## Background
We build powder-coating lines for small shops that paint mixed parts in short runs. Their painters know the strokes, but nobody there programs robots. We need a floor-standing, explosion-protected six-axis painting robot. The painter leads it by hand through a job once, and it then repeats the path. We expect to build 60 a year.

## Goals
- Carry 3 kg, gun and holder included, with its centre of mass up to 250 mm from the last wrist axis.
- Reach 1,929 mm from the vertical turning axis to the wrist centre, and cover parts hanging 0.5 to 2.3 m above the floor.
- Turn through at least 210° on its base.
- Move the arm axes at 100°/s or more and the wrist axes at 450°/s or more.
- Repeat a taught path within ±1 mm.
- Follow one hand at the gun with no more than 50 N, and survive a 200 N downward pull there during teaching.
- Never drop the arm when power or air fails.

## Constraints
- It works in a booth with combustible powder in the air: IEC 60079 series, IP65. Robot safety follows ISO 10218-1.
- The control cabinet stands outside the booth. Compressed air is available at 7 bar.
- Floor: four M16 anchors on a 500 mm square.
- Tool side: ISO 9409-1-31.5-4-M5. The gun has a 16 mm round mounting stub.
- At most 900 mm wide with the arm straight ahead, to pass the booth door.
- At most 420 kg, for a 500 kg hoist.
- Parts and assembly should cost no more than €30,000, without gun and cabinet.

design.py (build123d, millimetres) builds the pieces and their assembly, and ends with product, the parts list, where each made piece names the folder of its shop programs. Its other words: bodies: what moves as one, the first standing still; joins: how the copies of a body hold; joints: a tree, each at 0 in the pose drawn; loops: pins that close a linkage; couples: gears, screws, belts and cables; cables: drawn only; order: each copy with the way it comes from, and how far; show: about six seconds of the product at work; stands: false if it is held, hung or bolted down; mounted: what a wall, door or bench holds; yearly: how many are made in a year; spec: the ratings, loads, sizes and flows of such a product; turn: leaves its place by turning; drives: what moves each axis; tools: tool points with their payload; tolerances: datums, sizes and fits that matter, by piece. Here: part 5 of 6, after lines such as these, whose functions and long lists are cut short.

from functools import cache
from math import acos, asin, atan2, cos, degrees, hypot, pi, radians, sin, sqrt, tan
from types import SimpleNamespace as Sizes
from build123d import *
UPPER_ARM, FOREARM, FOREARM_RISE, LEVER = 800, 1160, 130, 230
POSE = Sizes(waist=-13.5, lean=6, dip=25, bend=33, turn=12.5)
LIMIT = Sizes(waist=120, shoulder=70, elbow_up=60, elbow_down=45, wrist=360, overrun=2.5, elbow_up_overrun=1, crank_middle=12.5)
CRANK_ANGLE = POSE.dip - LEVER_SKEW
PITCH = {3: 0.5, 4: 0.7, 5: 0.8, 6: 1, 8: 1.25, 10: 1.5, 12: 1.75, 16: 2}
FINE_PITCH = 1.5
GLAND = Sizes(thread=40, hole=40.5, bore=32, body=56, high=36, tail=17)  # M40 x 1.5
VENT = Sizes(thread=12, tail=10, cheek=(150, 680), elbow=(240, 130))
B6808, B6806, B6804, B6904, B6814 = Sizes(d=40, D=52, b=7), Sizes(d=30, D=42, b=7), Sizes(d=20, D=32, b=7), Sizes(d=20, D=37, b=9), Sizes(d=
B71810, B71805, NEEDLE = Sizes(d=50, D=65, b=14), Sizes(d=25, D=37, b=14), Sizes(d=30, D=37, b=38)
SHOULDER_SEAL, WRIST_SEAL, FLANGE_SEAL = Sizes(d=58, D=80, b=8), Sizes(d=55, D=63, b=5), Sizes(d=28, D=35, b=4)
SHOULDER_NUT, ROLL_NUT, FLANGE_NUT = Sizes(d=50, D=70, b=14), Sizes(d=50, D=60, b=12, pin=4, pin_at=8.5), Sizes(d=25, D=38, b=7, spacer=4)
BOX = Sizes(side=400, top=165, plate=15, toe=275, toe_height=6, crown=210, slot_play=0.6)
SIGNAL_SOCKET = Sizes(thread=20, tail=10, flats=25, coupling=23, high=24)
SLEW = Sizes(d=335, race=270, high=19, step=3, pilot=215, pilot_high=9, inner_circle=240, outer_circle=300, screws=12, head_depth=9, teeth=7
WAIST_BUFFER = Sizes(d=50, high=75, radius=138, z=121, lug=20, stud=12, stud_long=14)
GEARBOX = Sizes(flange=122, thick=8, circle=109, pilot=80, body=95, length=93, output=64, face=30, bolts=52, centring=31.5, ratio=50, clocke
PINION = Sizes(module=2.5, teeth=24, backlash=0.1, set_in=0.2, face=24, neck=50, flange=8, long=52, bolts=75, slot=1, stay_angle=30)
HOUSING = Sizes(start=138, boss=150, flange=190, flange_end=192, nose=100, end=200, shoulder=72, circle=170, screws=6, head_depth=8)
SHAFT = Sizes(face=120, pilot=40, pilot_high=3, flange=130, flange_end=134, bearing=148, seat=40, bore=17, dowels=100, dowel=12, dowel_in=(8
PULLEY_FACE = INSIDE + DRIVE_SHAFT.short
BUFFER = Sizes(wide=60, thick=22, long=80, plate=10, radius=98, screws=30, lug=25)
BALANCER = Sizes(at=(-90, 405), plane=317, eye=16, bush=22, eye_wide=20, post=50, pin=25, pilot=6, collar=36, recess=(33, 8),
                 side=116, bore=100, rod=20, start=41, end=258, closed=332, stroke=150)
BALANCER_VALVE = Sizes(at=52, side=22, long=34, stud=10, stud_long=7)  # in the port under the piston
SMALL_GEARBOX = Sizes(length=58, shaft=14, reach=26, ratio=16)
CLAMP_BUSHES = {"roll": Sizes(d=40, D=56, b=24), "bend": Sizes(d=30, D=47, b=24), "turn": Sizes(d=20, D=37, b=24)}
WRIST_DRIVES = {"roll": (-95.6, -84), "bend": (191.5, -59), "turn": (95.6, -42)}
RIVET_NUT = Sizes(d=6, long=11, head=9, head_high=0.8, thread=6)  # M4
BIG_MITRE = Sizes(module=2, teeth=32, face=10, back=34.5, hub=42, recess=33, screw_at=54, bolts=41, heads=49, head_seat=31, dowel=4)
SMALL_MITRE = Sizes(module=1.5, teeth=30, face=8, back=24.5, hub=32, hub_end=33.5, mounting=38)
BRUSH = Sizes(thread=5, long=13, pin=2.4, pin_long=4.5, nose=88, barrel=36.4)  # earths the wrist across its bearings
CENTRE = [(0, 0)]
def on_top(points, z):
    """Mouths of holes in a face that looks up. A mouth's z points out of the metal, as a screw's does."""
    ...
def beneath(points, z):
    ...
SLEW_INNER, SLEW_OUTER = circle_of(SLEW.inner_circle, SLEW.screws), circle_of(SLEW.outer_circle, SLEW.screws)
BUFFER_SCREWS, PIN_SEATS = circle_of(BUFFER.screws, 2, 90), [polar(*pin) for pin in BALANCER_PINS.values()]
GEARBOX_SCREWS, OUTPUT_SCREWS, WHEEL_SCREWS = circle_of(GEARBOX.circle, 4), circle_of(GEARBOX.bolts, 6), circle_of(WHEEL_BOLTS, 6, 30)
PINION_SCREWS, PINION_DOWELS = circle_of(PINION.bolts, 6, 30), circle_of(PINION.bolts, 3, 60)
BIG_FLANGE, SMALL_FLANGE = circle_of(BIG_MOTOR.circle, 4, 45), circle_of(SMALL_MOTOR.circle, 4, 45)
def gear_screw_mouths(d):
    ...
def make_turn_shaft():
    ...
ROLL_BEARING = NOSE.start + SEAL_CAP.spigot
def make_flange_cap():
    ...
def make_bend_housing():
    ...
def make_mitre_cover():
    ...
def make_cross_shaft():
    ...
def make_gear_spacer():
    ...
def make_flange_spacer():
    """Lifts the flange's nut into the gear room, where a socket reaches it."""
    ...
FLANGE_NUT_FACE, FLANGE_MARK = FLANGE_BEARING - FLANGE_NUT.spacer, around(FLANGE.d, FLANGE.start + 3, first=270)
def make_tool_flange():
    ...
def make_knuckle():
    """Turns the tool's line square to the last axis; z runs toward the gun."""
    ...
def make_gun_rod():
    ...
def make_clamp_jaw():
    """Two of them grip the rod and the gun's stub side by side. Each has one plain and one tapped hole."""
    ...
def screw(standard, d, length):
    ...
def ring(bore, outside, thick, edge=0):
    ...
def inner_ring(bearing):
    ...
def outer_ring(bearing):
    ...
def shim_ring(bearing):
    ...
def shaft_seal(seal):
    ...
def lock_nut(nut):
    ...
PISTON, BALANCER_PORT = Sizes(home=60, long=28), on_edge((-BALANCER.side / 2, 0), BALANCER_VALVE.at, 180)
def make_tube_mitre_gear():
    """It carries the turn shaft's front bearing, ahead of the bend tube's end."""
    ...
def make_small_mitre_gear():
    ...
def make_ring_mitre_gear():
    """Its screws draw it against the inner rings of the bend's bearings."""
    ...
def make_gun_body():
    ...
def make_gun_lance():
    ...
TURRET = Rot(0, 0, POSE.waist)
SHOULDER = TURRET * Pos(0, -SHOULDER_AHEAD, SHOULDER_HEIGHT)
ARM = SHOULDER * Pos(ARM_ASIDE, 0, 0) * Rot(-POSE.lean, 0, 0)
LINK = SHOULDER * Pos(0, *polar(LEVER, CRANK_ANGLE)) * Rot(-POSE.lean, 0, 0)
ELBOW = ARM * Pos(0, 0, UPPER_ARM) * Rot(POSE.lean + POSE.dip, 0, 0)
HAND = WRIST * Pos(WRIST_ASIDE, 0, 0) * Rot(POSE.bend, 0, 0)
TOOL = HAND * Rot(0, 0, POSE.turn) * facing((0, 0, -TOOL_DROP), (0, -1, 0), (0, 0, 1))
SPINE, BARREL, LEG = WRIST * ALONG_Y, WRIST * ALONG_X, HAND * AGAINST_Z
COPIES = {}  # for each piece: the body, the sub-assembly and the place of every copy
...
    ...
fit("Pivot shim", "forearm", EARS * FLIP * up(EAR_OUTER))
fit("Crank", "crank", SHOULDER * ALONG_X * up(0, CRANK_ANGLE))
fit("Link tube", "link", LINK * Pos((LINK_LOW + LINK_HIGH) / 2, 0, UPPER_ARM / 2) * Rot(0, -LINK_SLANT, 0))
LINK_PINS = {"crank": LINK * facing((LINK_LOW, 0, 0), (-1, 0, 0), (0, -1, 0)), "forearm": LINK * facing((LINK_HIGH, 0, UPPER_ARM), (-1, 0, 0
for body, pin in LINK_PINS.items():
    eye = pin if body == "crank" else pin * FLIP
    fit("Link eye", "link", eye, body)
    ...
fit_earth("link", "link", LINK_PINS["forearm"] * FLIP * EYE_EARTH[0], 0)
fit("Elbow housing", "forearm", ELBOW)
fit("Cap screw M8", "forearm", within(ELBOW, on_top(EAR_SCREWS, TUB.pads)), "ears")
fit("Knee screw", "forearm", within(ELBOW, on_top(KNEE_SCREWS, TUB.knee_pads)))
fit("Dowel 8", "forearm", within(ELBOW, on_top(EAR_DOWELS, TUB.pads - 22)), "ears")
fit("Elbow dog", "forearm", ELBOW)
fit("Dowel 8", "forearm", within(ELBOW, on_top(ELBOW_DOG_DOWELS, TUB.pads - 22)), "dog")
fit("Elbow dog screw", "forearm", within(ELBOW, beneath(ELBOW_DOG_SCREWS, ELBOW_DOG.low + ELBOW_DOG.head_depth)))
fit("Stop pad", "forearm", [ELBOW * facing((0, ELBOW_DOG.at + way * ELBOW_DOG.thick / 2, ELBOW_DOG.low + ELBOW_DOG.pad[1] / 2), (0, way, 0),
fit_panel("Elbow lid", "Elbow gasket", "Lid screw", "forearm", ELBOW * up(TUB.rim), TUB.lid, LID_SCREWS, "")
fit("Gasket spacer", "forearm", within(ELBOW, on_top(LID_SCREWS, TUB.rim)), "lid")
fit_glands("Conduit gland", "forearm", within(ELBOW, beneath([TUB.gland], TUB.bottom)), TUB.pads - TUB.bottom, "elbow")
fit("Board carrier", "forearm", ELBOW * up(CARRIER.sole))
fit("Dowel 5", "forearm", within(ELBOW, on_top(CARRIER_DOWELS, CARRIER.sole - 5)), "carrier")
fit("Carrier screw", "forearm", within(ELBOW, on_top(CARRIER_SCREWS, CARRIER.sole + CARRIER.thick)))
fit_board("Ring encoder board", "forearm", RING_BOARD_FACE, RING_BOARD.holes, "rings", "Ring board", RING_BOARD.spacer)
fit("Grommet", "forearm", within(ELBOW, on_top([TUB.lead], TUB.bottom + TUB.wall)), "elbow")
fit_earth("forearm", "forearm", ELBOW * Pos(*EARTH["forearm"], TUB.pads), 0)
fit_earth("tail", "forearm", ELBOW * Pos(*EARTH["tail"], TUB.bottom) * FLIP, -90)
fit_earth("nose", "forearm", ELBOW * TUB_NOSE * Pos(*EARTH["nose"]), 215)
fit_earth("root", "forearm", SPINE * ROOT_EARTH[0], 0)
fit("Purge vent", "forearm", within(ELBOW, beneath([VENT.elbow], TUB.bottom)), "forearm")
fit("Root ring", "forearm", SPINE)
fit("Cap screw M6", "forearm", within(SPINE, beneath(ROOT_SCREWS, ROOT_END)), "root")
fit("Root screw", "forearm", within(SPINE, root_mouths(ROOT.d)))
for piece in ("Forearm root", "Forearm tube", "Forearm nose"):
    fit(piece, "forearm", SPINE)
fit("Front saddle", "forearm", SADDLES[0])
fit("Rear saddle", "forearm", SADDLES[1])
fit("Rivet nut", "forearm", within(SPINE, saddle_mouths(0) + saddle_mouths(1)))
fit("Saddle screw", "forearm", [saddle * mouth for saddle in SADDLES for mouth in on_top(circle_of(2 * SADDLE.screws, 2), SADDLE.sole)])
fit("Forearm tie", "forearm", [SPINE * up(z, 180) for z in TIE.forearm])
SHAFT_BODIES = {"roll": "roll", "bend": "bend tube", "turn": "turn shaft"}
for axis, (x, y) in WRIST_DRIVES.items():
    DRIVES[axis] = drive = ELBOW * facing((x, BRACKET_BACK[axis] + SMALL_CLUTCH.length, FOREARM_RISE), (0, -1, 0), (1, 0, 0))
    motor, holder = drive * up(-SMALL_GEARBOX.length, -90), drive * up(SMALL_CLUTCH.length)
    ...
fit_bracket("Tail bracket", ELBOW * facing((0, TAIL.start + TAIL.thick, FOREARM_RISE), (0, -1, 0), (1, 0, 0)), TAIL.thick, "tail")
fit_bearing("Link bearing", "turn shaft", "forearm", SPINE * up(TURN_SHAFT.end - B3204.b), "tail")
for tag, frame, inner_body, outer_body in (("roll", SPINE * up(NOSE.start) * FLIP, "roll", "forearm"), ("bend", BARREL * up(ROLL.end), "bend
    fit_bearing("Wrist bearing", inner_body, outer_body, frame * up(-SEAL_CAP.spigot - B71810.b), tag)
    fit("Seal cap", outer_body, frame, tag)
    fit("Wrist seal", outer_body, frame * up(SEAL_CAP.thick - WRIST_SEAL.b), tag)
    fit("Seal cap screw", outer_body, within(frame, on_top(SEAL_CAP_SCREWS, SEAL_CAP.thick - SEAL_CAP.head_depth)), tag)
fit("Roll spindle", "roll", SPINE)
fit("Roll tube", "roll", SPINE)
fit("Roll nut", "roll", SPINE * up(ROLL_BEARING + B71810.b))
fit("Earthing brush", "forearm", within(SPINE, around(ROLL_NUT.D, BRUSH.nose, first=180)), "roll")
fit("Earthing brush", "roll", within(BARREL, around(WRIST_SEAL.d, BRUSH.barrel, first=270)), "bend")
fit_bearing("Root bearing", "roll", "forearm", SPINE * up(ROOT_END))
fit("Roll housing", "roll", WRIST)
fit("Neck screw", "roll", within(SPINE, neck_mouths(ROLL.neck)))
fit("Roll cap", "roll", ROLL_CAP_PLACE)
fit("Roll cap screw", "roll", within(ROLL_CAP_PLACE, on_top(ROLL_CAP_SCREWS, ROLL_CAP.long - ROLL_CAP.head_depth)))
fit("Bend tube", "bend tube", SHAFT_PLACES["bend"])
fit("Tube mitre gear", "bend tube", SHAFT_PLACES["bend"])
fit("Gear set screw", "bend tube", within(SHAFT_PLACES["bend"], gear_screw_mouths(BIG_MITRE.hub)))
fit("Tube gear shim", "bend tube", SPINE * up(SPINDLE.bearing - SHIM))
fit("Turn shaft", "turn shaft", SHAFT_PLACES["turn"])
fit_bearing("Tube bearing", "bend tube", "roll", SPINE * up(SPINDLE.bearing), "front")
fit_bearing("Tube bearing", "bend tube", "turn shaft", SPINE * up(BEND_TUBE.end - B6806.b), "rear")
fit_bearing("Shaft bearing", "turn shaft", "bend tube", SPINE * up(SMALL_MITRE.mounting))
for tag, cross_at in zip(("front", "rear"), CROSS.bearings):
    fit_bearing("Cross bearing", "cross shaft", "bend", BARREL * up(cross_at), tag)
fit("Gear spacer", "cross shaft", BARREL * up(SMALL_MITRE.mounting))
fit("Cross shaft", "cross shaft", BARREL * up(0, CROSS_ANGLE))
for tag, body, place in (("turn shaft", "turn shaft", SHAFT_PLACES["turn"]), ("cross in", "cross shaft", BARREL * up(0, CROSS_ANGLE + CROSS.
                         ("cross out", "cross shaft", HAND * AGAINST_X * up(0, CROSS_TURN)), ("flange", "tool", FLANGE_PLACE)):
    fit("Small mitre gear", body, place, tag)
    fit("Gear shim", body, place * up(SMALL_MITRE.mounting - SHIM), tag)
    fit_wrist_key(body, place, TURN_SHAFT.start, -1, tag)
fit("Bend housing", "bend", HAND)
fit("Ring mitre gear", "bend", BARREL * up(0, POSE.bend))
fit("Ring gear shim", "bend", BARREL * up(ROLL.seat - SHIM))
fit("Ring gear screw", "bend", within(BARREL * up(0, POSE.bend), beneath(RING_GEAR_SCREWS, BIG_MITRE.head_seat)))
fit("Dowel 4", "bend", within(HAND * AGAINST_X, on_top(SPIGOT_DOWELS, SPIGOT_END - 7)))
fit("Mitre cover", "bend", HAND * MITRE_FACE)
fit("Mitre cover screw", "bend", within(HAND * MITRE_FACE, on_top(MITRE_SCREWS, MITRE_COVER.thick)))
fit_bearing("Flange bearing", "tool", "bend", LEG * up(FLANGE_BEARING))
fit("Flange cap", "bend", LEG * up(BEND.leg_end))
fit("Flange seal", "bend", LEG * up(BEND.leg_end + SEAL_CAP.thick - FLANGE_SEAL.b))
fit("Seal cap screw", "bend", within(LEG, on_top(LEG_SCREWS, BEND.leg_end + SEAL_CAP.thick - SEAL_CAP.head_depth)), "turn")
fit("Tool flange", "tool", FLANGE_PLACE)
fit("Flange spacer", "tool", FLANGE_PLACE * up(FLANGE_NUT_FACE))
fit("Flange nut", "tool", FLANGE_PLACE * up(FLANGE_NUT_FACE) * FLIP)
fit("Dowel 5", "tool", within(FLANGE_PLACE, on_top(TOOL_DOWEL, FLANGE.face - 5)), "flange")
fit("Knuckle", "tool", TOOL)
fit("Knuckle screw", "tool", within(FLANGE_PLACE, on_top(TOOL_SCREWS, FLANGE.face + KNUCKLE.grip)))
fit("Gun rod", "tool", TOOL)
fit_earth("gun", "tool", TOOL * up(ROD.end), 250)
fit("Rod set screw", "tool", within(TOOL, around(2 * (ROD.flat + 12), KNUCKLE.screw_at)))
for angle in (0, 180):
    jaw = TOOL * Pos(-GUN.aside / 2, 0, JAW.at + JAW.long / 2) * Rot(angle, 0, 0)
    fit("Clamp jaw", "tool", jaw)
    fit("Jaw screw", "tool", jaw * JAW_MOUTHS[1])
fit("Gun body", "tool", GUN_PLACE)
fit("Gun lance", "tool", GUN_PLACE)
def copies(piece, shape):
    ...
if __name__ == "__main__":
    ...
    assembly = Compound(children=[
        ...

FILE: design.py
        *copies("Tube mitre gear", make_tube_mitre_gear()),  # Tube mitre gear
        *copies("Tube gear shim", shim_ring(B6806)),  # Tube gear shim
        *copies("Turn shaft", make_turn_shaft()),  # Turn shaft
        *copies("Tube bearing inner", inner_ring(B6806)),  # Tube bearing inner
        *copies("Tube bearing outer", outer_ring(B6806)),  # Tube bearing outer
        *copies("Shaft bearing inner", inner_ring(B6804)),  # Shaft bearing inner
        *copies("Shaft bearing outer", outer_ring(B6804)),  # Shaft bearing outer
        *copies("Cross bearing inner", inner_ring(B6804)),  # Cross bearing inner
        *copies("Cross bearing outer", outer_ring(B6804)),  # Cross bearing outer
        *copies("Cross shaft", make_cross_shaft()),  # Cross shaft
        *copies("Small mitre gear", make_small_mitre_gear()),  # Small mitre gear
        *copies("Gear shim", shim_ring(B6804)),  # Gear shim
        *copies("Gear spacer", make_gear_spacer()),  # Gear spacer
        *copies("Gear set screw", screw("ISO4026", 4, 8)),  # Gear set screw
        *copies("Bend housing", make_bend_housing()),  # Bend housing
        *copies("Ring mitre gear", make_ring_mitre_gear()),  # Ring mitre gear
        *copies("Ring gear shim", shim_ring(B71810)),  # Ring gear shim
        *copies("Dowel 4", ring(0, BIG_MITRE.dowel, 14, 0.5)),  # Dowel 4
        *copies("Ring gear screw", screw("ISO4762", 4, 20)),  # Ring gear screw
        *copies("Mitre cover", make_mitre_cover()),  # Mitre cover
        *copies("Mitre cover screw", screw("ISO10642", 3, 10)),  # Mitre cover screw
        *copies("Flange bearing inner", inner_ring(B71805)),  # Flange bearing inner
        *copies("Flange bearing outer", outer_ring(B71805)),  # Flange bearing outer
        *copies("Flange cap", make_flange_cap()),  # Flange cap
        *copies("Flange seal", shaft_seal(FLANGE_SEAL)),  # Flange seal
        *copies("Tool flange", make_tool_flange()),  # Tool flange
        *copies("Flange spacer", make_flange_spacer()),  # Flange spacer
        *copies("Flange nut", lock_nut(FLANGE_NUT)),  # Flange nut
        *copies("Knuckle", make_knuckle()),  # Knuckle
        *copies("Knuckle screw", screw("ISO4762", 5, 45)),  # Knuckle screw
        *copies("Gun rod", make_gun_rod()),  # Gun rod
        *copies("Rod set screw", screw("ISO4026", 6, 12)),  # Rod set screw
        *copies("Clamp jaw", make_clamp_jaw()),  # Clamp jaw
        *copies("Jaw screw", screw("ISO4762", 6, 25)),  # Jaw screw
        *copies("Gun body", make_gun_body()),  # Gun body
        *copies("Gun lance", make_gun_lance()),  # Gun lance
    ])

# ================================================================ pieces
STEEL, C45, CRMO, ALU, SHEET_ALU, HARD_ALU = "mild steel S235", "steel C45", "alloy steel 42CrMo4", "aluminium 6061-T6", "aluminium 5052-H32", "aluminium 7075-T6"
GREEN, GREY, BLACKENED, ANODISED = "#66b052 paint", "#4a484d paint", "blackened steel", "dark grey anodised aluminium"
HARD_ANODISED = "dark grey hard anodised aluminium"  # the lips of the wrist seals run on this coat, so their lands stay unmasked
MADE = {
    (STEEL, GREEN): ["Foot plate", "Front wall", "Rear wall", "Side wall", "Top plate", "Hatch", "Entry panel", "Neck", "Turret floor", "Left cheek", "Right cheek", "Deck",
                     "Front frame", "Rear frame", "Front panel", "Rear panel", "Pedestal", "Crank", "Jack lug", "Buffer lug", "Stop lug"],
    (STEEL, GREY): ["Waist ring"],
    (STEEL, "zinc steel"): ["Drive plate", "Pulley flange", "Motor pulley flange"],
    (C45, GREEN): ["Bearing housing"],
    (C45, BLACKENED): ["Arm hub", "Clutch stay", "Waist dog", "Balancer post", "Small pulley", "Pulley clamp"],
    (CRMO, BLACKENED): ["Shoulder shaft", "Balancer pin", "Trunnion", "Elbow shaft", "Link pin", "Drive shaft", "Waist shaft", "Waist pinion", "Cross shaft"],
    (C45, "steel"): ["Turn shaft", "Bend tube"],
    ("stainless steel 303", "stainless steel"): ["Tool flange", "Roll nut", "Gear spacer", "Flange spacer", "Pivot spacer"],
    ("stainless steel 304", "stainless steel"): ["Index plate"],
    ("aluminium A356", GREEN): ["Elbow housing"],
    (ALU, GREEN): ["Left arm side", "Right arm side", "Arm web", "Link tube", "Left ear", "Right ear", "Elbow cap", "Blind cap", "Forearm root", "Forearm tube", "Forearm nose"],
    (ALU, GREY): ["Link eye"],
    (ALU, ANODISED): ["Pedestal cap", "Roll housing", "Roll cap", "Seal cap", "Knuckle", "Gun rod"],
    (ALU, HARD_ANODISED): ["Bend housing", "Roll spindle", "Roll tube"],
    (ALU, "#77787e paint"): ["Mitre cover", "Flange cap"],
    (ALU, "aluminium"): ["Encoder post", "Magnet holder", "Motor bracket", "Tail bracket", "Board carrier", "Clamp jaw"],
    (HARD_ALU, ANODISED): ["Root ring", "Large pulley", "Motor pulley", "Roll pulley", "Bend pulley", "Turn pulley", "Stop yoke", "Elbow dog", "Stop dog"],
    (SHEET_ALU, GREEN): ["Elbow lid"],
    (SHEET_ALU, GREY): ["Left cover band", "Right cover band", "Cover flange"],
    ("ABS", "#5c5a58 paint"): ["Left cover lid", "Right cover lid"],  # a conductive paint, earthed by the lid screws
    ("PA12", "black plastic"): ["Front saddle", "Rear saddle"],
    ("foam", "black rubber"): ["Hatch gasket", "Entry gasket", "Front gasket", "Rear gasket", "Cover gasket", "Elbow gasket"],
    ("FR4", "green plastic"): ["Encoder board", "Ring encoder board", "Junction board"],
}
STANDARD = {
    "Hatch screw": "ISO7380 M6x16", "End screw": "ISO7380 M8x16", "Web screw": "ISO7380 M5x12", "Panel screw": "ISO7380 M5x10", "Lid screw": "ISO7380 M4x12",
    "Board screw": "ISO7380 M3x10", "Cap screw M8": "ISO4762 M8x25", "Cap screw M6": "ISO4762 M6x20", "Cover screw": "ISO4762 M5x12", "Wheel screw": "ISO7380 M5x50",
    "Gearbox screw": "ISO4762 M6x35", "Dog screw": "ISO4762 M8x35", "Draw bolt": "ISO4762 M16x180", "Post screw": "ISO4762 M16x45", "Hub screw": "ISO4762 M8x30",
    "Clutch screw": "ISO4762 M10x25", "Pivot cap screw": "ISO4762 M4x25", "Saddle screw": "ISO4762 M4x16", "Bracket screw": "ISO4762 M5x20",
    "Small motor screw": "ISO4762 M5x16", "Small clutch screw": "ISO4762 M5x45", "Seal cap screw": "ISO4762 M4x12", "Roll cap screw": "ISO4762 M4x50",
    "Ring gear screw": "ISO4762 M4x20", "Knuckle screw": "ISO4762 M5x45", "Jaw screw": "ISO4762 M6x25", "Stay screw": "ISO10642 M8x40",
    "Jack screw": "ISO4762 M8x35", "Waist screw": "ISO4762 M8x30", "Waist dog screw": "ISO4762 M12x35", "Elbow dog screw": "ISO4762 M8x35", "Yoke screw": "ISO4762 M8x60",
    "Pinion screw": "ISO4762 M5x16", "Earth screw": "ISO7380 M5x10", "Ring board screw": "ISO7380 M3x12", "Carrier screw": "ISO7380 M5x16",
    "Housing screw": "ISO4762 M8x16", "Buffer screw": "ISO4762 M6x35", "Socket screw": "ISO4762 M4x8", "Entry screw": "ISO7380 M5x12", "Knee screw": "ISO4762 M8x35",
    "Index screw": "ISO7380 M4x8", "Mitre cover screw": "ISO10642 M3x10", "Set screw M4": "ISO4026 M4x5", "Gear set screw": "ISO4026 M4x8",
    "Rod set screw": "ISO4026 M6x12", "Cover lid screw": "TAPPING 3.5x13", "Neck screw": "ISO10642 M5x12", "Root screw": "ISO10642 M5x12", "Anchor washer": "ISO7089 M16",
    "Bracket washer": "ISO7089 M5", "Air fitting nut": "ISO4035 M12", "Dowel 8": "ISO2338 8x22", "Crank dowel": "ISO2338 12x20",
    "Hub dowel": "ISO2338 12x40", "Dowel 5": "ISO2338 5x10", "Dowel 4": "ISO2338 4x14", "Dog dowel": "ISO2338 16x40", "Pulley dowel": "ISO2338 5x40",
    "Shaft bearing inner": "BEARING 6804", "Shaft bearing outer": "BEARING 6804", "Cross bearing inner": "BEARING 6804", "Cross bearing outer": "BEARING 6804",
}


def threads(mouths, d, depth, pitch=None, male=False):
    return [{"male": male, "d": d, "pitch": pitch or PITCH[d], "from": tuple(mouth.position), "to": tuple((mouth * up(-depth)).position)} for mouth in mouths]


def fine_thread(d, start, end, male=False):
    return threads(on_top(CENTRE, end), d, end - start, FINE_PITCH, male)


def bought(name, grams, finish="steel", material="steel", tapped_holes=()):
    return {"bought": name, "grams": grams, "finish": finish, "material": material, **({"threads": tapped_holes} if tapped_holes else {})}


def bearing_rings(piece, name, grams):
    return {f"{piece} inner": bought(name, round(0.4 * grams)), f"{piece} outer": bought(name, round(0.6 * grams))}


SERVO = "AC servo motor 1 kW 230 V 5 A 3.18 N m 3000 rpm, 80 flange, with 24 V brake and absolute encoder"
SMALL_SERVO = "AC servo motor 200 W 230 V 1.5 A 0.64 N m 3000 rpm, 60 flange, with 24 V brake and absolute encoder"
REDUCER = "low-backlash planetary gearbox 50:1, 160 N m rated and 290 N m peak, size 90, flange output"
SMALL_REDUCER = "low-backlash planetary gearbox 16:1 40 N m, size 60, keyed shaft"
TOOTH_CLUTCH = "spring-engaged tooth clutch 300 N m 24 V 30 W, with engagement switch"
SMALL_TOOTH_CLUTCH = "housed spring-engaged tooth clutch 20 N m 24 V 10 W, with engagement switch and output shaft"
SLEWING, CYLINDER = "sealed crossed-roller slewing bearing 335 x 22, 72 ground inner teeth module 2.5", "low-friction air cylinder ISO 21287 100 x 150, 10 bar, with swivel eye and rod end"
POWDER_GUN = "automatic electrostatic powder gun with flat-jet nozzle"
UNITS = {
    "Slewing inner ring": bought(SLEWING, 5200, BLACKENED),
    "Slewing outer ring": bought(SLEWING, 4400, BLACKENED, tapped_holes=threads(on_top(SLEW_OUTER, SLEW.high + SLEW.step), 8, 16)),
    "Motor case": bought(SERVO, 2900, "black paint", "aluminium"),
    "Motor rotor": bought(SERVO, 1100),
    "Gearbox case": bought(REDUCER, 2100, "aluminium", tapped_holes=threads(beneath(BIG_FLANGE, -GEARBOX.length), 6, 15)),
    "Gearbox input": bought(REDUCER, 300),
    "Gearbox output": bought(REDUCER, 1400, tapped_holes=threads(on_top(OUTPUT_SCREWS, GEARBOX.face), 6, 13)),
    "Clutch coil": bought(TOOTH_CLUTCH, 1300, "zinc steel"),
    "Clutch rotor": bought(TOOTH_CLUTCH, 1200, tapped_holes=threads(beneath(WHEEL_SCREWS + PINION_SCREWS, 0), 5, 12)),
    "Small motor case": bought(SMALL_SERVO, 940, "black paint", "aluminium"),
    "Small motor rotor": bought(SMALL_SERVO, 260),
    "Small gearbox case": bought(SMALL_REDUCER, 480, "aluminium", tapped_holes=threads(beneath(SMALL_FLANGE, -SMALL_GEARBOX.length), 5, 15) + threads(on_top(SMALL_FLANGE, 0), 5, 13)),
    "Small gearbox input": bought(SMALL_REDUCER, 90),
    "Small gearbox output": bought(SMALL_REDUCER, 250),
    "Small clutch coil": bought(SMALL_TOOTH_CLUTCH, 380, "zinc steel"),
    "Small clutch rotor": bought(SMALL_TOOTH_CLUTCH, 280),
    "Balancer barrel": bought(CYLINDER, 3400, "aluminium", "aluminium", threads([BALANCER_PORT], BALANCER_VALVE.stud, BALANCER_VALVE.stud_long + 2, 1)),
    "Balancer rod": bought(CYLINDER, 1250, "chrome"),
    "Balancer valve": bought("pilot-operated check valve, pilot bridged to its inlet, with window pressure switch 24 V, 10 bar", 60, "aluminium", "aluminium",
                             threads(on_top(CENTRE, 0), BALANCER_VALVE.stud, BALANCER_VALVE.stud_long, 1, True)),
    "Shoulder belt": bought("antistatic carbon timing belt HTD 1200-8M-36", 200, "black rubber", "rubber"),
    "Elbow belt": bought("antistatic carbon timing belt HTD 1280-8M-36", 215, "black rubber", "rubber"),
    "Short wrist belt": bought("antistatic carbon timing belt HTD 375-5M-15", 22, "black rubber", "rubber"),
    "Long wrist belt": bought("antistatic carbon timing belt HTD 565-5M-15", 33, "black rubber", "rubber"),
    "Tube mitre gear": bought("case-hardened lapped mitre gear module 2, 32 teeth, bore 30", 230, tapped_holes=threads(gear_screw_mouths(BIG_MITRE.hub), 4, 6.2)),
    "Ring mitre gear": bought("case-hardened lapped mitre gear module 2, 32 teeth, bolted flange", 170),
    "Small mitre gear": bought("case-hardened lapped mitre gear module 1.5, 30 teeth, keyed bore 20", 80),
    **{f"{axis.title()} clamp bush": bought(f"self-centring keyless clamping bush {b.d} x {b.D} x {b.b}", round(0.14 * (b.D**2 - b.d**2))) for axis, b in CLAMP_BUSHES.items()},
    **bearing_rings("Drive bearing", "ball bearing 6814-2RS", 135),
    **bearing_rings("Bracket bearing", "ball bearing 6904-2RS", 37),
    **bearing_rings("Tube bearing", "ball bearing 6806-2RS", 25),
    **bearing_rings("Waist bearing", "ball bearing 16008-2RS", 130),
    **bearing_rings("Taper bearing", "tapered roller bearing 32010", 370),
    **bearing_rings("Link bearing", "double-row ball bearing 3204-2RS", 160),
    **bearing_rings("Pivot bearing", "ball bearing 6205-2RS", 128),
    **bearing_rings("Root bearing", "ball bearing 6808-2RS", 33),
    **bearing_rings("Wrist bearing", "angular contact bearing pair 71810 back to back", 104),
    **bearing_rings("Flange bearing", "angular contact bearing pair 71805 back to back", 44),
    "Anchor bolt": bought("floor anchor M16 with hexagon head", 75, BLACKENED),
    "Eye bush": bought("self-lubricating bronze bush 16 x 22 x 20", 26, "bronze", "sintered bronze"),
    "Grommet": bought("rubber cable grommet 3 x 6", 0.2, "black rubber", "rubber FKM"),
    "Needle bearing": bought("drawn-cup needle bearing HK3038", 76),
    "Shoulder seal": bought("shaft seal 58 x 80 x 8 FKM", 30, "black rubber", "rubber FKM"),
    "Pivot seal": bought("shaft seal 32 x 45 x 4 FKM", 5, "black rubber", "rubber FKM"),
    "Wrist seal": bought("shaft seal 55 x 63 x 5 FKM", 6, "black rubber", "rubber FKM"),
    "Flange seal": bought("shaft seal 28 x 35 x 4 FKM", 2, "black rubber", "rubber FKM"),
    "Shoulder nut": bought("self-locking shaft nut GUK M50 x 1.5", 170, tapped_holes=fine_thread(SHOULDER_NUT.d, 0, SHOULDER_NUT.b)),
    "Flange nut": bought("shaft nut DIN 981 KM5 M25 x 1.5", 28, tapped_holes=fine_thread(FLANGE_NUT.d, 0, FLANGE_NUT.b)),
    "Clutch key": bought("parallel key DIN 6885 AB 8 x 7 x 56", 24),
    "Pulley key": bought("parallel key DIN 6885 AB 12 x 8 x 36", 26),
    "Wrist key": bought("parallel key DIN 6885 AB 6 x 6 x 16", 4.3),
    "End washer": bought("shaft end washer 8.4 x 32 x 3", 18),
    "Clutch washer": bought("hardened shaft end washer 10.5 x 38 x 5", 41),
    "Pin washer": bought("large washer ISO 7093 8.4 x 24 x 2", 6),
    "Draw washer": bought("large washer ISO 7093 17 x 50 x 3", 41),
    "Board spacer": bought("nylon spacer 3.2 x 6 x 3", 0.1, "white plastic", "PA6"),
    "Ring board spacer": bought("nylon spacer 3.2 x 6 x 5", 0.1, "white plastic", "PA6"),
    "Gasket spacer": bought("stainless spacer ring 5.3 x 8 x 1.6", 0.35, "stainless steel", "stainless steel"),
    "Gear shim": bought("shim ring 20 x 24, picked from 0.3 to 0.7", 0.5),
    "Tube gear shim": bought("shim ring 30 x 34, picked from 0.3 to 0.7", 0.8),
    "Ring gear shim": bought("shim ring 50 x 55, picked from 0.3 to 0.7", 1.6),
    "Pivot shim": bought("shim ring 45 x 52, picked from 0.1 to 2", 4),
    "Link circlip": bought("internal circlip DIN 472 47 x 1.75", 7, BLACKENED, "spring steel") | {"flexible": True},
    "Eccentric bush": bought("hexagon-head eccentric bush 8 x 12, throw 0.5", 18, BLACKENED),
    "Floor plug": bought("rubber blanking plug 14", 3.5, "black rubber", "rubber FKM"),
    "Forearm tie": bought("cable tie 4.8 x 300", 1.9, "white plastic", "PA6"),
    "Earthing brush": bought("spring-loaded silver-graphite earthing brush M5", 2, "brass", "brass", threads(on_top(CENTRE, BRUSH.pin_long + BRUSH.long), BRUSH.thread, BRUSH.long, male=True)),
    "Magnet": bought("diametrically magnetised encoder magnet NdFeB N35H, 6 x 3", 0.6),
    "Magnet ring": bought("two-track nonius encoder ring 68 x 80 x 8, 64 and 63 pole pairs, on a steel carrier", 75, "black plastic"),
    "Buffer": bought("hard polyurethane block buffer 60 x 22 x 70, 165 J at 14 mm, on a tapped steel plate", 210, "#d8a020 plastic",
                     tapped_holes=threads(on_top(BUFFER_SCREWS, 0), 6, BUFFER.plate + 2)),
    "Waist buffer": bought("polyurethane buffer 50 x 75, 240 J, with M12 steel stud", 210, "#d8a020 plastic",
                           tapped_holes=threads(on_top(CENTRE, 0), WAIST_BUFFER.stud, WAIST_BUFFER.stud_long, male=True)),
    "Stop pad": bought("hard polyurethane stop pad 106 x 22 x 20", 56, "black plastic", "polyurethane"),
    "Lid seal": bought("self-adhesive closed-cell FKM foam strip 4 x 3, soft, with a PTFE slip face", 8, "black rubber", "foam"),
    "Rivet nut": bought("aluminium blind rivet nut M4", 0.6, "aluminium", "aluminium", threads(beneath(CENTRE, -RIVET_NUT.long), 4, RIVET_NUT.thread)),
    "Earth lug": bought("toothed earth ring terminal M5 for two 4 mm2 wires", 3, "brass", "brass"),
    "Purge vent": bought("purge relief valve M12 with spark arrestor and Ex ia flow switch, opens at 3 mbar", 16, "brass", "brass", threads(on_top(CENTRE, 0), VENT.thread, VENT.tail, male=True)),
    "Purge socket": bought("keyed blue panel socket M12 for an Ex ia circuit", 18, "brass", "brass", threads(on_top(CENTRE, 0), VENT.thread, VENT.tail, male=True)),
    "Conduit gland": bought("conduit gland M40 x 1.5 IP68 with seal", 55, "black plastic", "PA6", fine_thread(GLAND.thread, -GLAND.tail, 0, True)),
    "Motor socket": bought("coded modular panel socket, size 24 B, IP65, with flange seal and leading earth contact: 3 x 8 poles 400 V 16 A, 12 poles 250 V 10 A, 20 screened poles",
                           420, "grey paint", "aluminium"),
    "Panel socket": bought("keyed circular panel socket M23 with seal, 12 poles 160 V 8 A", 60, "zinc steel", "zinc", fine_thread(SIGNAL_SOCKET.thread, -SIGNAL_SOCKET.tail, 0, True)),
    "Socket nut": bought("gland lock nut M20 x 1.5", 6, "brass", "brass", fine_thread(SIGNAL_SOCKET.thread, 0, 4)),
    "Gland nut": bought("gland lock nut M40 x 1.5", 40, "brass", "brass", fine_thread(GLAND.thread, 0, 6)),
    "Air fitting": bought("push-in bulkhead air fitting M12 for 8 mm tube", 22, "brass", "brass", threads(on_top(CENTRE, 0), 12, 14, male=True)),
    "Valve block": bought("air manifold with two relieving proportional pressure regulators 24 V 3 W, set and read on RS-485, and a fixed purge orifice", 850, "aluminium", "aluminium"),
    "Purge switch": bought("Ex ia purge pressure switch 0.8 mbar", 160, "grey plastic", "PA6"),
    "Gun body": bought(POWDER_GUN, 480, "#3f6fd0 plastic", "PA6"),
    "Gun lance": bought(POWDER_GUN, 270, "white plastic", "PA6"),
}
PIECES = {piece: {"folder": piece.lower().replace(" ", "_"), "material": material, "finish": finish} for (material, finish), pieces in MADE.items() for piece in pieces}
PIECES["Shoulder shaft"]["threads"] = fine_thread(SHOULDER_NUT.d, HOUSING.end, PULLEY_FACE, True)
PIECES["Roll spindle"]["threads"] = fine_thread(ROLL_NUT.d, ROLL_BEARING + B71810.b, ROLL_BEARING + B71810.b + ROLL_NUT.b + 1, True)
PIECES["Roll nut"]["threads"] = fine_thread(ROLL_NUT.d, 0, ROLL_NUT.b)
PIECES["Tool flange"]["threads"] = fine_thread(FLANGE_NUT.d, SMALL_MITRE.mounting, FLANGE_NUT_FACE, True)
PIECES |= {piece: {"bought": name} for piece, name in STANDARD.items()} | UNITS

def named(piece, tag=None):
    return [f"{piece}-{k}" for k, (_, its_tag, _) in enumerate(COPIES[piece], 1) if tag in (None, its_tag)]


def one(piece, tag=None):
    return named(piece, tag)[0]


def rings(bearing, tag=None):
    return [one(f"{bearing} inner", tag), one(f"{bearing} outer", tag)]


def place_of(copy):
    piece, _, number = copy.rpartition("-")
    return COPIES[piece][int(number) - 1][2]


def spot(frame, *point):
    return [round(v, 3) for v in (frame * Pos(*(point or (0, 0, 0)))).position]


def toward(frame, *way):
    return [round(v, 6) for v in (frame * Pos(*(way or (0, 0, 1)))).position - frame.position]


BODIES = {}
for piece, fitted in COPIES.items():
    for number, (body, _, _) in enumerate(fitted, 1):
        BODIES.setdefault(body, []).append(f"{piece}-{number}")


# ================================================================ joins; the welds are MIG in steel and TIG in aluminium
def seated(bearing, tag, shaft, housing, outer_join="press"):
    inner, outer = rings(bearing, tag)
    return [[inner, shaft, "press"], [outer, housing, outer_join]]


# Every screw goes in with thread locker, which also seals the threads that run through a wall; caps and flanges without a gasket are bedded in sealant
# Cut edges that no program or tumbler breaks are filed by hand before coating
# The dowels are m6, driven into H7 holes; those of hub, crank, stop dogs and small pulleys are also shut in at both ends.
JOINS = [
    *[[wall, plate, "weld"] for wall in ("Front wall-1", "Rear wall-1", *named("Side wall"), *named("Buffer lug")) for plate in ("Foot plate-1", "Top plate-1")],
    *[[wall, side, "weld"] for wall in ("Front wall-1", "Rear wall-1") for side in named("Side wall")],
    ["Waist ring-1", "Neck-1", "weld"], ["Neck-1", "Turret floor-1", "weld"], ["Pedestal-1", "Deck-1", "weld"],
    *[[plate, side, "weld"] for plate in ("Turret floor-1", "Front frame-1", "Rear frame-1", "Deck-1") for side in ("Left cheek-1", "Right cheek-1")],
    *[[frame, plate, "weld"] for frame in ("Front frame-1", "Rear frame-1") for plate in ("Turret floor-1", "Deck-1")],
    ["Cover flange-1", "Left cover band-1", "weld"], ["Cover flange-2", "Right cover band-1", "weld"],
    *[[eye, "Link tube-1", "weld"] for eye in named("Link eye")],
    ["Forearm root-1", "Forearm tube-1", "weld"], ["Forearm nose-1", "Forearm tube-1", "weld"], ["Roll spindle-1", "Roll tube-1", "weld"],
    *[[magnet, holder, "glue"] for magnet, holder in zip(named("Magnet"), ("Encoder post-1", *named("Magnet holder")))],
    ["Magnet holder-1", "Trunnion-1", "glue"], ["Magnet holder-2", "Elbow shaft-1", "glue"], ["Encoder post-1", "Hatch-1", "press"], ["Eccentric bush-1", "Dowel 8-2", "glue"],
    *[[dowel, holder, "press"] for dowel, holder in zip(named("Dowel 8"), 2 * ["Slewing outer ring-1"] + ["Left ear-1", "Right ear-1"] + 2 * ["Elbow dog-1"])],
    *[[dowel, holder, "press"] for piece, holder in (("Hub dowel", "Arm hub-1"), ("Crank dowel", "Crank-1"), ("Dowel 4", "Bend housing-1")) for dowel in named(piece)],
    [one("Dowel 5", "flange"), "Tool flange-1", "press"], ["Trunnion-1", "Right arm side-1", "press"], *[[dowel, "Elbow housing-1", "press"] for dowel in named("Dowel 5", "carrier")],
    # The webs are bonded to the sides with structural epoxy, on faces left bare: the waist's peak torque shears the seams with 1 MPa, and the screws keep them from peeling.
    *[[web, side, "glue"] for web in named("Arm web") for side in ("Left arm side-1", "Right arm side-1")],
    ["Elbow shaft-1", "Left arm side-1", "press"], ["Elbow shaft-1", "Right arm side-1", "press"],
    ["Link pin-1", "Crank-1", "press"], ["Link pin-2", "Right ear-1", "press"], ["Grommet-1", "Deck-1", "press"], [one("Grommet", "elbow"), "Elbow housing-1", "press"],
    [one("Grommet", "pedestal"), "Pedestal cap-1", "press"], [one("Grommet", "right ear"), "Elbow cap-1", "press"],
    ["Jack lug-1", "Left cheek-1", "weld"], ["Jack lug-2", "Right cheek-1", "weld"], ["Lid seal-1", "Left cover lid-1", "glue"], ["Lid seal-2", "Right cover lid-1", "glue"],
    *[[pad, "Elbow dog-1", "glue"] for pad in named("Stop pad")], *[[plug, "Turret floor-1", "press"] for plug in named("Floor plug")],
    *[[nut, wall, "crimp"] for nut, wall in zip(named("Rivet nut"), 2 * ["Forearm tube-1"] + 2 * ["Forearm root-1"])],
    ["Wrist seal-1", "Seal cap-1", "press"], ["Wrist seal-2", "Seal cap-2", "press"], ["Flange seal-1", "Flange cap-1", "press"],
    *seated("Waist bearing", None, "Waist shaft-1", "Waist ring-1"),
    *seated("Root bearing", None, "Roll tube-1", "Root ring-1"),
    # The front bearings locate bend tube and turn shaft at their gears; the tail bearing slides in its bracket.
    *seated("Tube bearing", "front", "Bend tube-1", "Roll spindle-1", "glue"), *seated("Tube bearing", "rear", "Bend tube-1", "Turn pulley-1"),
    *seated("Shaft bearing", None, "Turn shaft-1", "Tube mitre gear-1", "glue"), [one("Link bearing inner", "tail"), "Turn shaft-1", "press"],
    # The gear's two set screws stand flush, as pins in the tube's wall; they and the sprung brushes are held by their thread locker alone.
    ["Tube mitre gear-1", "Bend tube-1", "press"], *[[pin, "Tube mitre gear-1", "glue"] for pin in named("Gear set screw")],
    ["Earthing brush-1", "Forearm nose-1", "glue"], ["Earthing brush-2", "Roll housing-1", "glue"],
    *[[jaw, gripped, "clamp"] for jaw in named("Clamp jaw") for gripped in ("Gun rod-1", "Gun body-1")], *[[tie, "Forearm tube-1", "tie"] for tie in named("Forearm tie")],
]
# The small mitre gears and the wrist's keys go in with retaining compound, which fills their play.
for tag, shaft in {"turn shaft": "Turn shaft-1", "cross in": "Cross shaft-1", "cross out": "Cross shaft-1", "flange": "Tool flange-1"}.items():
    JOINS += [[one("Small mitre gear", tag), shaft, "press"], [one("Wrist key", tag), shaft, "glue"]]
for tag in ("front", "rear"):
    JOINS += seated("Cross bearing", tag, "Cross shaft-1", "Bend housing-1")
for (tag, plate, *_), shaft in zip(PIVOTS, ("Trunnion-1", "Elbow shaft-1", "Elbow shaft-1")):
    JOINS += [[one("Pivot bearing inner", tag), shaft, "press"], [one("Pivot spacer", tag), shaft, "glue"], [one("Pivot seal", tag), one(plate), "press"]]
for tag in LINK_PINS:
    JOINS += [*seated("Link bearing", tag, one("Link pin", tag), one("Link eye", tag)), [one("Link circlip", tag), one("Link eye", tag), "snap"]]
MAIN_WHEELS = {"waist": "Waist pinion-1", "shoulder": "Small pulley-1", "elbow": "Small pulley-2"}
for axis, wheel in MAIN_WHEELS.items():
    JOINS += [[one("Needle bearing", axis), wheel, "press"], *[[dowel, one("Clutch rotor", axis), "press"] for dowel in named(CLUTCH_DOWELS[axis], axis)]]
    JOINS.append([one("Clutch rotor", axis), one("Waist shaft" if axis == "waist" else "Drive shaft", axis), "press"])
for axis, side, *_ in SIDES:
    JOINS += [[lug, f"{side.title()} cheek-1", "weld"] for lug in named("Stop lug", axis)] + [[dowel, one("Large pulley", axis), "press"] for dowel in named("Dog dowel", axis)]
    JOINS += [[one("Shoulder seal", axis), one("Bearing housing", axis), "press"], [one("Balancer pin", axis), one("Large pulley", axis), "press"]]
    JOINS += [[one("Large pulley", axis), one("Shoulder shaft", axis), "press"], *seated("Drive bearing", axis, one("Drive shaft", axis), one("Drive plate", axis))]
    JOINS += [[bush, one(eye, axis), "press"] for bush, eye in zip(named("Eye bush", axis), ("Balancer barrel", "Balancer rod"))]
    for end in ("inboard", "outboard"):
        JOINS += seated("Taper bearing", f"{axis} {end}", one("Shoulder shaft", axis), one("Bearing housing", axis))
for axis, shaft in zip(WRIST_DRIVES, ("Roll tube-1", "Bend tube-1", "Turn shaft-1")):
    pulley, bush, wheel, clutch = f"{axis.title()} pulley-1", f"{axis.title()} clamp bush-1", one("Motor pulley", axis), one("Small clutch rotor", axis)
    JOINS += [[one("Magnet ring", axis), pulley, "glue"], [bush, pulley, "press"], [bush, shaft, "press"], [wheel, clutch, "press"], [one("Wrist key", axis), clutch, "glue"]]
    JOINS += [[flange, wheel, "glue"] for flange in named("Motor pulley flange", axis)] + seated("Bracket bearing", axis, clutch, one("Motor bracket", axis))


# ================================================================ joints and drives
def hinge(name, on, moves, frame, way=(0, 0, 1), **more):
    return {"name": name, "type": "hinge", "on": on, "moves": moves, "at": spot(frame), "axis": toward(frame, *way), **more}


def span(low, high, now):
    return [round(low - now, 1), round(high - now, 1)]


ACROSS = (1, 0, 0)
ELBOW_NOW = -POSE.lean - CRANK_ANGLE  # from square to the upper arm
JOINTS = [
    hinge("waist", "base", "turret", up(BOX.top), range=span(-LIMIT.waist, LIMIT.waist, POSE.waist)),
    # The crank turns with shoulder and elbow together, and the controller keeps it between its buffers.
    hinge("shoulder", "turret", "upper arm", ARM, ACROSS, range=span(-LIMIT.shoulder, LIMIT.shoulder, -POSE.lean), after={"elbow": 12}),
    hinge("elbow", "upper arm", "forearm", ELBOW, (-1, 0, 0), range=span(-LIMIT.elbow_down, LIMIT.elbow_up, ELBOW_NOW), after={"shoulder": POSE.lean}),
    # These are the bare wrist's ranges; the gun turns all round with the hand straight. With the gun's lines on, the controller's tool limits allow half a turn each way.
    hinge("roll", "forearm", "roll", SPINE, range=span(-LIMIT.wrist, LIMIT.wrist, 0)),
    hinge("bend", "roll", "bend", BARREL, range=span(-LIMIT.wrist, LIMIT.wrist, POSE.bend)),
    hinge("turn", "bend", "tool", LEG, range=span(-LIMIT.wrist, LIMIT.wrist, -POSE.turn), after={"bend": -POSE.bend}),
    hinge("crank", "turret", "crank", SHOULDER * Pos(SHAFT.bearing, 0, 0), ACROSS),
    hinge("link", "crank", "link", LINK_PINS["crank"]),
    hinge("bend tube", "roll", "bend tube", SPINE),
    hinge("turn shaft", "bend tube", "turn shaft", SPINE),
    hinge("cross shaft", "bend", "cross shaft", BARREL),
]
LOOPS = [{"between": ["link", "forearm"], "at": spot(LINK_PINS["forearm"]), "axis": toward(LINK_PINS["forearm"])}]
for axis, _, _, body, _ in SIDES:
    low, high = BALANCERS[axis]
    out = (high.position - low.position).length - BALANCER.closed
    JOINTS += [hinge(f"{axis} barrel", "turret", f"{axis} barrel", low, ACROSS),
               {**hinge(f"{axis} rod", f"{axis} barrel", f"{axis} rod", low), "type": "slide", "range": span(0, BALANCER.stroke, out)}]
    LOOPS.append({"between": [f"{axis} rod", body], "at": spot(high), "axis": toward(high, *ACROSS)})
# The clutches are drawn closed, so each wheel is one body with its shaft; for teaching they open, and the wheels run free
COUPLES = [
    {"follows": "waist output", "drive": "waist", "ratio": SLEW.teeth / PINION.teeth, "between": ["Waist pinion-1", "Slewing inner ring-1"]},
    {"follows": "shoulder output", "drive": "shoulder", "between": ["Small pulley-1", "Large pulley-1"], "belt": "Shoulder belt-1"},
    {"follows": "elbow output", "drive": "crank", "between": ["Small pulley-2", "Large pulley-2"], "belt": "Elbow belt-1"},
    {"follows": "bend tube", "drive": "bend", "ratio": -1, "between": ["Tube mitre gear-1", "Ring mitre gear-1"]},
    {"follows": "cross shaft", "drive": "turn", "ratio": 1, "between": [one("Small mitre gear", "cross out"), one("Small mitre gear", "flange")]},
    {"follows": "turn shaft", "drive": "cross shaft", "ratio": -1, "between": [one("Small mitre gear", "turn shaft"), one("Small mitre gear", "cross in")]},
    *[{"follows": f"{axis} output", "drive": shaft, "between": [one("Motor pulley", axis), f"{axis.title()} pulley-1"],
       "belt": one("Long wrist belt" if axis == "bend" else "Short wrist belt", axis)} for axis, shaft in SHAFT_BODIES.items()],
]
for axis, frame in DRIVES.items():
    carrier, gearbox, ratio = ("turret", "Gearbox", GEARBOX.ratio) if axis in MAIN_WHEELS else ("forearm", "Small gearbox", SMALL_GEARBOX.ratio)
    JOINTS += [hinge(f"{axis} {part}", carrier, f"{axis} {part}", frame) for part in ("output", "rotor")]
    COUPLES.append({"follows": f"{axis} rotor", "drive": f"{axis} output", "ratio": ratio, "unit": True, "between": [one(f"{gearbox} input", axis), one(f"{gearbox} output", axis)]})
# Rated: 3.18 N m x 150 x 0.88 and 0.64 N m x 32 x 0.88. The current limits keep the peaks to what the main clutches and the wrist belts carry, and the turn's torques
# to what its long shaft carries stiffly. The crank takes the forearm's moment off the shoulder's drive, and the balancers carry the weight of both.
WRIST_TORQUES = {"roll": {"rated": 18, "peak": 28}, "bend": {"rated": 18, "peak": 28}, "turn": {"rated": 9, "peak": 14}}
# The turn motor also turns with the roll
COUPLED = {"elbow": {"with": "shoulder"}, "bend": {"with": "roll"}, "turn": {"with": "bend"}}
MOTORS = [
    *[{"joint": axis, "by": [one("Motor case", axis), one("Motor rotor", axis)], "rated": 420, "peak": 750, "speed": 120, "brake": True, **COUPLED.get(axis, {})} for axis in MAIN_WHEELS],
    *[{"joint": axis, "by": [one("Small motor case", axis), one("Small motor rotor", axis)], **WRIST_TORQUES[axis], "speed": 540, "brake": True, **COUPLED.get(axis, {})} for axis in WRIST_DRIVES],
]


# ================================================================ order of assembly
def put(piece, tag=None, travel=40, way=None):
    """Copies come along their own z, or from the other side with a negative travel; those that come the same way share a step."""
    steps = {}
    for copy in named(piece, tag):
        direction = way or toward(place_of(copy), 0, 0, travel / abs(travel))
        steps.setdefault(tuple(round(v, 3) for v in direction), {"put": [], "from": direction, "travel": abs(travel)})["put"].append(copy)
    return list(steps.values())


def together(unit, travel=40, way=None):
    return [{"put": unit, "from": way or toward(place_of(unit[0]), 0, 0, travel / abs(travel)), "travel": abs(travel)}]


def round_corner(piece, tag, lift, way_out):
    """Copies that are brought in from the side, and then along their own z."""
    return [{"put": [copy], "path": [toward(place_of(copy), 0, 0, lift), way_out(place_of(copy))]} for copy in named(piece, tag)]


def nearer_opening(drive):
    """The way out of the turret, through its front or its rear frame, from a place beside this drive."""
    return lambda place: toward(TURRET, 0, 450 if (place.position - drive.position).dot(TURRET.y_axis.direction) > 1 else -450, 0)


def from_middle(place):
    """The way out between base and turret."""
    return [*(2 * v for v in spot(place)[:2]), 0]


def bench(name, first, steps, way=None, travel=60, path=None):
    """A group that is built aside on its first piece, and then fitted."""
    return [{"group": name, "steps": [{"put": first}, *steps]}, {"put": [f"@{name}"], **({"path": path} if path else {"from": way, "travel": travel})}]


def board_steps(piece, tag, kind="Board", travel=15):
    return put(f"{kind} spacer", tag, travel) + put(piece, tag, travel) + put(f"{kind} screw", tag, travel)


def earth_steps(*tags, travel=20):
    return [step for tag in tags for piece in ("Earth lug", "Earth screw") for step in put(piece, tag, travel)]


def mitre_steps(tag, travel):
    """Shim, key and gear go on over the end of their shaft."""
    way = toward(place_of(one("Small mitre gear", tag)), 0, 0, -1)
    return [step for piece in ("Gear shim", "Wrist key", "Small mitre gear") for step in put(piece, tag, travel, way)]


def gearmotor(axis, path):
    steps = together([one("Motor case", axis), one("Motor rotor", axis)], -50) + put("Cap screw M6", f"{axis} motor")
    return bench(f"{axis} gearmotor", [one(f"Gearbox {part}", axis) for part in ("case", "input", "output")], steps, path=path)


def clutch_steps(axis):
    steps = put("Needle bearing", axis, -45 if axis == "waist" else 45) + put(CLUTCH_DOWELS[axis], axis, -45) + together([one("Clutch rotor", axis), one("Clutch coil", axis)])
    steps += put("Pulley flange", axis, -20) + put("Wheel screw", axis, 55) + put("Pinion screw", axis, 65)
    return (bench(f"{axis} clutch", [MAIN_WHEELS[axis]], steps, toward(DRIVES[axis]), 200) + put("Clutch key", axis, 50, toward(DRIVES[axis]))
            + put("Clutch washer", axis) + put("Clutch screw", axis))


def panel_steps(end, fittings=()):
    panel = f"{end.title()} panel"
    fitted = bench(f"{end} panel", named(panel), fittings, toward(place_of(one(panel)))) if fittings else put(panel)
    return put(f"{end.title()} gasket") + put("Gasket spacer", end) + fitted + put("Entry screw" if end == "entry" else "Panel screw", end, 20)


def pin_steps(body):
    return put("Link pin", body) + put("Pin washer", body) + put("End screw", body)


def pivot_steps(tag):
    return put("Pivot seal", tag) + together(rings("Pivot bearing", tag))


def ear_steps(tag, plate, cap, _, frame):
    return bench(tag, named(plate), pivot_steps(tag) + (pin_steps("forearm") if plate == "Right ear" else []), toward(frame))


def cap_steps(tag, plate, cap, _, frame):
    if cap == "Blind cap":
        return put("Pivot shim") + put(cap) + put("Pivot cap screw", tag)
    return bench(f"{tag} cap", named(cap), put("Grommet", tag) + board_steps("Encoder board", tag), toward(frame)) + put("Pivot cap screw", tag)


def cartridge_steps(axis):
    """The shoulder shaft in its bearings, with its buffers and its pulley. A sleeve through the empty outboard seat backs the inboard cone as the shaft is pressed in."""
    outward = toward(DRIVES[axis])
    cartridge = [*together(rings("Taper bearing", f"{axis} inboard"), -40), *put("Shoulder seal", axis, -20), *put("Shoulder shaft", axis, -130),
                 *together(rings("Taper bearing", f"{axis} outboard"), 90), *put("Shoulder nut", axis, 60), *put("Pulley key", axis, 15)]
    pulley = [*put("Balancer pin", axis, 45), *put("End washer", f"{axis} pin"), *put("End screw", f"{axis} pin"),
              *put("Dog dowel", axis), *put("Stop dog", axis, -40), *put("Dog screw", axis)]
    return (bench(f"{axis} cartridge", named("Bearing housing", axis), cartridge, outward, 90) + put("Housing screw", axis)
            + put("Buffer", axis, way=outward) + put("Buffer screw", axis) + bench(f"{axis} pulley", named("Large pulley", axis), pulley, outward))


def draw_steps(axis):
    return put("Pulley clamp", axis) + put("Draw bolt", axis, 190)


def wrist_pulley_steps(axis, ring_travel, more=()):
    steps = [*put("Magnet ring", axis, ring_travel), *put(f"{axis.title()} clamp bush"), *more]
    return bench(f"{axis} pulley", [f"{axis.title()} pulley-1"], steps, path=[toward(SPINE, 0, 0, 56), toward(ELBOW, 0, 0, 120)])


UP, DOWN, LEFT = [0, 0, 1], [0, 0, -1], toward(TURRET, -1, 0, 0)
AHEAD, BEHIND, ABOVE = toward(SPINE, 0, 0, -1), toward(SPINE), toward(ELBOW)
# The robot is built on trestles, which leave the hatch free, and is lifted by two eye bolts in the cheeks. The anchors go in last.
ORDER = [{"put": ["Foot plate-1"]}, *put("Front wall", way=UP), *put("Rear wall", way=UP), *put("Side wall", travel=140, way=UP), *put("Buffer lug", travel=140, way=UP), *put("Top plate"),
         *[{"put": [copy], "path": [toward(place_of(copy), 0, 0, 20), [-v for v in spot(place_of(copy), 0, 0, 20)[:2]] + [0], [0, 0, 100]]} for copy in named("Waist buffer")],
         *bench("slewing ring", ["Slewing outer ring-1", "Slewing inner ring-1"], put("Dowel 8", "waist"), UP), *put("Cap screw M8", "slewing"),
         *[step for piece in ("Earth lug", "Earth screw") for step in round_corner(piece, "base", 60, lambda place: [0, 120, 0])]]
ORDER += bench("turret", ["Turret floor-1"], [
    *put("Neck", travel=-40), *put("Waist ring", travel=-40), *put("Left cheek", travel=-40), *put("Right cheek"), *put("Front frame"), *put("Rear frame"),
    *bench("deck", ["Deck-1"], put("Pedestal", way=UP), UP, 420), *put("Stop lug", "shoulder", way=LEFT), *put("Stop lug", "elbow", way=toward(TURRET, *ACROSS)),
    *put("Jack lug"), *put("Purge vent", "turret"), *earth_steps("turret", travel=150), *earth_steps("deck"),
    *put("Balancer post"), *put("Draw washer"), *put("Post screw", travel=50),
    *put("Clutch stay", "waist"), *put("Waist screw", "stay", 150), *board_steps("Encoder board", "waist"),
    *gearmotor("waist", [[0, 0, 45], toward(TURRET, 0, -260, 0)]), *round_corner("Cap screw M6", "waist gearbox", 25, nearer_opening(DRIVES["waist"])),
    *put("Waist shaft", travel=120), *put("Cap screw M6", "waist shaft", 120), *together(rings("Waist bearing"), -120)], UP, 200)
ORDER += [{"put": ["Waist dog-1"], "path": [[0, 0, -60], toward(TURRET, 0, -60, 0), [0, 0, -160]]}] + put("Waist dog screw", travel=160) + clutch_steps("waist")
ORDER += put("Eccentric bush", travel=25) + round_corner("Waist screw", "waist", 50, from_middle) + put("Floor plug")
ORDER += put("Hatch gasket") + bench("hatch", ["Hatch-1"], put("Encoder post") + put("End screw", "hatch") + put("Magnet", "waist"), DOWN, 190) + put("Hatch screw")
for axis, _, way, _, _ in SIDES:
    ORDER += gearmotor(axis, [toward(TURRET, -60 * way, 0, 0), toward(TURRET, 0, 300, 0)])
    journal = bench(f"{axis} drive shaft", named("Drive shaft", axis), together(rings("Drive bearing", axis), -40), toward(DRIVES[axis]))
    ORDER += bench(f"{axis} drive plate", named("Drive plate", axis), journal + put("Clutch stay", axis) + put("Stay screw", axis), toward(DRIVES[axis]))
    ORDER += put("Gearbox screw", axis, 400) + put("Cap screw M6", f"{axis} shaft") + put("Jack screw", axis)
# The arm hangs with its trunnion in the pedestal until the left shaft has taken it; then the pedestal's seal and bearing go in.
ORDER += bench("upper arm", ["Right arm side-1"], [
    *put("Trunnion", travel=-50), *earth_steps("arm"), *put("Elbow shaft", travel=-50), *put("Stop yoke", "right", -160), *put("Yoke screw", "right", 75),
    *bench("left arm side", ["Left arm side-1"], put("Stop yoke", "left") + put("Yoke screw", "left", 75), LEFT, 80),
    *put("Arm web"), *put("Web screw"), *put("Magnet holder"), *put("Magnet", "arm"), *put("Arm hub"), *put("Hub screw"), *put("Hub dowel", travel=-45),
    *put("Pivot spacer")], path=[toward(TURRET, -28, 0, 0), [0, 0, 300]])
ORDER += cartridge_steps("shoulder") + draw_steps("shoulder") + pivot_steps("pedestal") + cap_steps(*PIVOTS[0]) + put("Grommet", "deck", 20)
ORDER += cartridge_steps("elbow") + bench("crank", ["Crank-1"], pin_steps("crank") + put("Crank dowel", travel=-25), path=[toward(TURRET, -9, 0, 0), [0, 0, 300]]) + draw_steps("elbow")
for axis, *_ in SIDES:
    # The belts are endless: each is looped round its small pulley as that goes on, and then pushed onto the large one
    ORDER += clutch_steps(axis) + [{"put": named(f"{axis.title()} belt"), "in_place": "wound"}]
    ORDER += bench(f"{axis} balancer", [one("Balancer barrel", axis), one("Balancer rod", axis)], put("Eye bush", axis) + put("Balancer valve", axis), toward(DRIVES[axis]))
    ORDER += put("Pin washer", f"{axis} balancer") + put("End screw", f"{axis} balancer")
ORDER += ear_steps(*PIVOTS[1]) + cap_steps(*PIVOTS[1]) + ear_steps(*PIVOTS[2]) + put("Dowel 8", "ears")
ORDER += bench("elbow", ["Elbow housing-1"], bench("elbow dog", ["Elbow dog-1"], put("Dowel 8", "dog") + put("Stop pad"), toward(ELBOW, *DOWN)) + put("Elbow dog screw"), ABOVE)
ORDER += put("Cap screw M8", "ears") + put("Knee screw") + cap_steps(*PIVOTS[2]) + bench("link", ["Link tube-1"], [
    *put("Link eye", "crank", way=toward(LINK, 0, 0, -1)), *put("Link eye", "forearm", way=toward(LINK)),
    *together(rings("Link bearing", "crank")), *together(rings("Link bearing", "forearm"), -40), *put("Link circlip")], LEFT, 35)
ORDER += put("Pin washer", "link", 20) + put("End screw", "link", 25)
ORDER += put("Grommet", "elbow", 130) + earth_steps("forearm", travel=130) + put("Purge vent", "forearm")
ORDER += put("Root ring", travel=-40) + put("Cap screw M6", "root", 70) + together(rings("Root bearing"), -70)
ORDER += bench("forearm", ["Forearm tube-1"], put("Forearm root") + put("Forearm nose", travel=-40) + put("Rivet nut"), AHEAD) + put("Root screw")
ORDER += bench("roll shaft", ["Roll spindle-1"], [
    *put("Roll tube"), *bench("nose cap", named("Seal cap", "roll"), put("Wrist seal", "roll"), BEHIND, FOREARM),
    *together(rings("Wrist bearing", "roll"), FOREARM, BEHIND), *put("Roll nut", travel=FOREARM)], AHEAD, FOREARM) + put("Seal cap screw", "roll") + wrist_pulley_steps("roll", -20)
ORDER += bench("bend shaft", ["Bend tube-1"], [
    *together(rings("Tube bearing", "front"), -40), *put("Tube gear shim", travel=-40), *put("Tube mitre gear", travel=-40), *put("Gear set screw", travel=15)], AHEAD, FOREARM)
ORDER += wrist_pulley_steps("bend", -20) + bench("turn shaft", ["Turn shaft-1"], together(rings("Shaft bearing"), -40) + mitre_steps("turn shaft", 30), AHEAD, FOREARM + 20)
ORDER += wrist_pulley_steps("turn", 20, together(rings("Tube bearing", "rear"), -20))
for axis in WRIST_DRIVES:
    ORDER += bench(f"{axis} drive", named("Motor bracket", axis), [
        *together(rings("Bracket bearing", axis)), *together([one("Small clutch coil", axis), one("Small clutch rotor", axis)], -40),
        *together([one(f"Small gearbox {part}", axis) for part in ("case", "input", "output")], -40), *put("Small clutch screw", axis, 55),
        *together([one("Small motor case", axis), one("Small motor rotor", axis)], -40), *put("Small motor screw", axis), *put("Wrist key", axis),
        *bench(f"{axis} motor pulley", named("Motor pulley", axis), put("Motor pulley flange", axis), toward(DRIVES[axis])), *put("Set screw M4", axis, 15)], ABOVE, 120)
    # Each endless belt slips over the shafts' free end and the pulleys, 8 clear of the floor, and its drive is hooked into it
    ORDER += [{"put": named("Long wrist belt" if axis == "bend" else "Short wrist belt", axis), "in_place": "wound"}] + put("Bracket washer", axis) + put("Bracket screw", axis)
ORDER += together(rings("Link bearing", "tail"), 25) + round_corner("Tail bracket", "tail", -25, lambda place: toward(ELBOW, 0, 0, 120))
ORDER += put("Bracket washer", "tail") + put("Bracket screw", "tail") + put("Dowel 5", "carrier")
ORDER += bench("ring encoders", ["Board carrier-1"], board_steps("Ring encoder board", "rings", "Ring board"), ABOVE) + put("Carrier screw")
ORDER += bench("wrist", ["Roll housing-1"], [
    *together(rings("Wrist bearing", "bend")), *put("Seal cap", "bend"), *put("Wrist seal", "bend"), *put("Seal cap screw", "bend"),
    *bench("hand", ["Bend housing-1"], [
        *put("Dowel 4"), *together(rings("Flange bearing")), *put("Flange cap"), *put("Flange seal"), *put("Seal cap screw", "turn"),
        *put("Tool flange", travel=70), *put("Flange spacer", travel=-90), *put("Flange nut", travel=90), *mitre_steps("flange", 80),
        {"put": named("Small mitre gear", "cross out"), "path": [toward(HAND, 1.6, 0, 3), toward(HAND, 50, 0, 50)]},
        *bench("cross shaft", ["Cross shaft-1"], together(rings("Cross bearing", "front"), -45) + together(rings("Cross bearing", "rear"))
               + put("Gear shim", "cross out", -30) + put("Wrist key", "cross out"), toward(BARREL, 0, 0, -1), 70)], toward(BARREL)),
    *put("Ring gear shim", travel=-100), *put("Ring mitre gear", travel=-100), *put("Ring gear screw", travel=100),
    *put("Gear spacer", travel=-100), *mitre_steps("cross in", 100)], AHEAD, 70) + put("Earthing brush", travel=25)
ORDER += put("Neck screw") + put("Roll cap") + put("Roll cap screw", travel=60) + put("Mitre cover") + put("Mitre cover screw")
ORDER += put("Dowel 5", "flange") + put("Knuckle", way=toward(LEG)) + put("Knuckle screw", travel=65) + put("Gun rod", travel=50) + put("Rod set screw", travel=15)
ORDER += put("Front saddle") + put("Rear saddle") + put("Saddle screw") + [{"put": named("Forearm tie"), "in_place": "tied"}]
ORDER += [*together(["Clamp jaw-1"], way=toward(TOOL, 0, 1, 0)), *together(["Gun body-1", "Gun lance-1"], 50), *together(["Clamp jaw-2"], way=toward(TOOL, 0, -1, 0)), *put("Jaw screw")]
ORDER += earth_steps("link", "tail", "nose", "root", "gun") + put("Index plate") + put("Index screw")
ORDER += board_steps("Junction board", "junction") + put("Valve block") + put("Purge switch") + put("Cover screw", "air")
ORDER += round_corner("Conduit gland", "deck", 25, lambda _: toward(TURRET, 0, 450, 0))
ORDER += [{"put": named("Gland nut", "deck"), "path": [toward(TURRET, 0, 0, -27), toward(TURRET, 24, 0, 0), toward(TURRET, 0, 250, 0)]}]
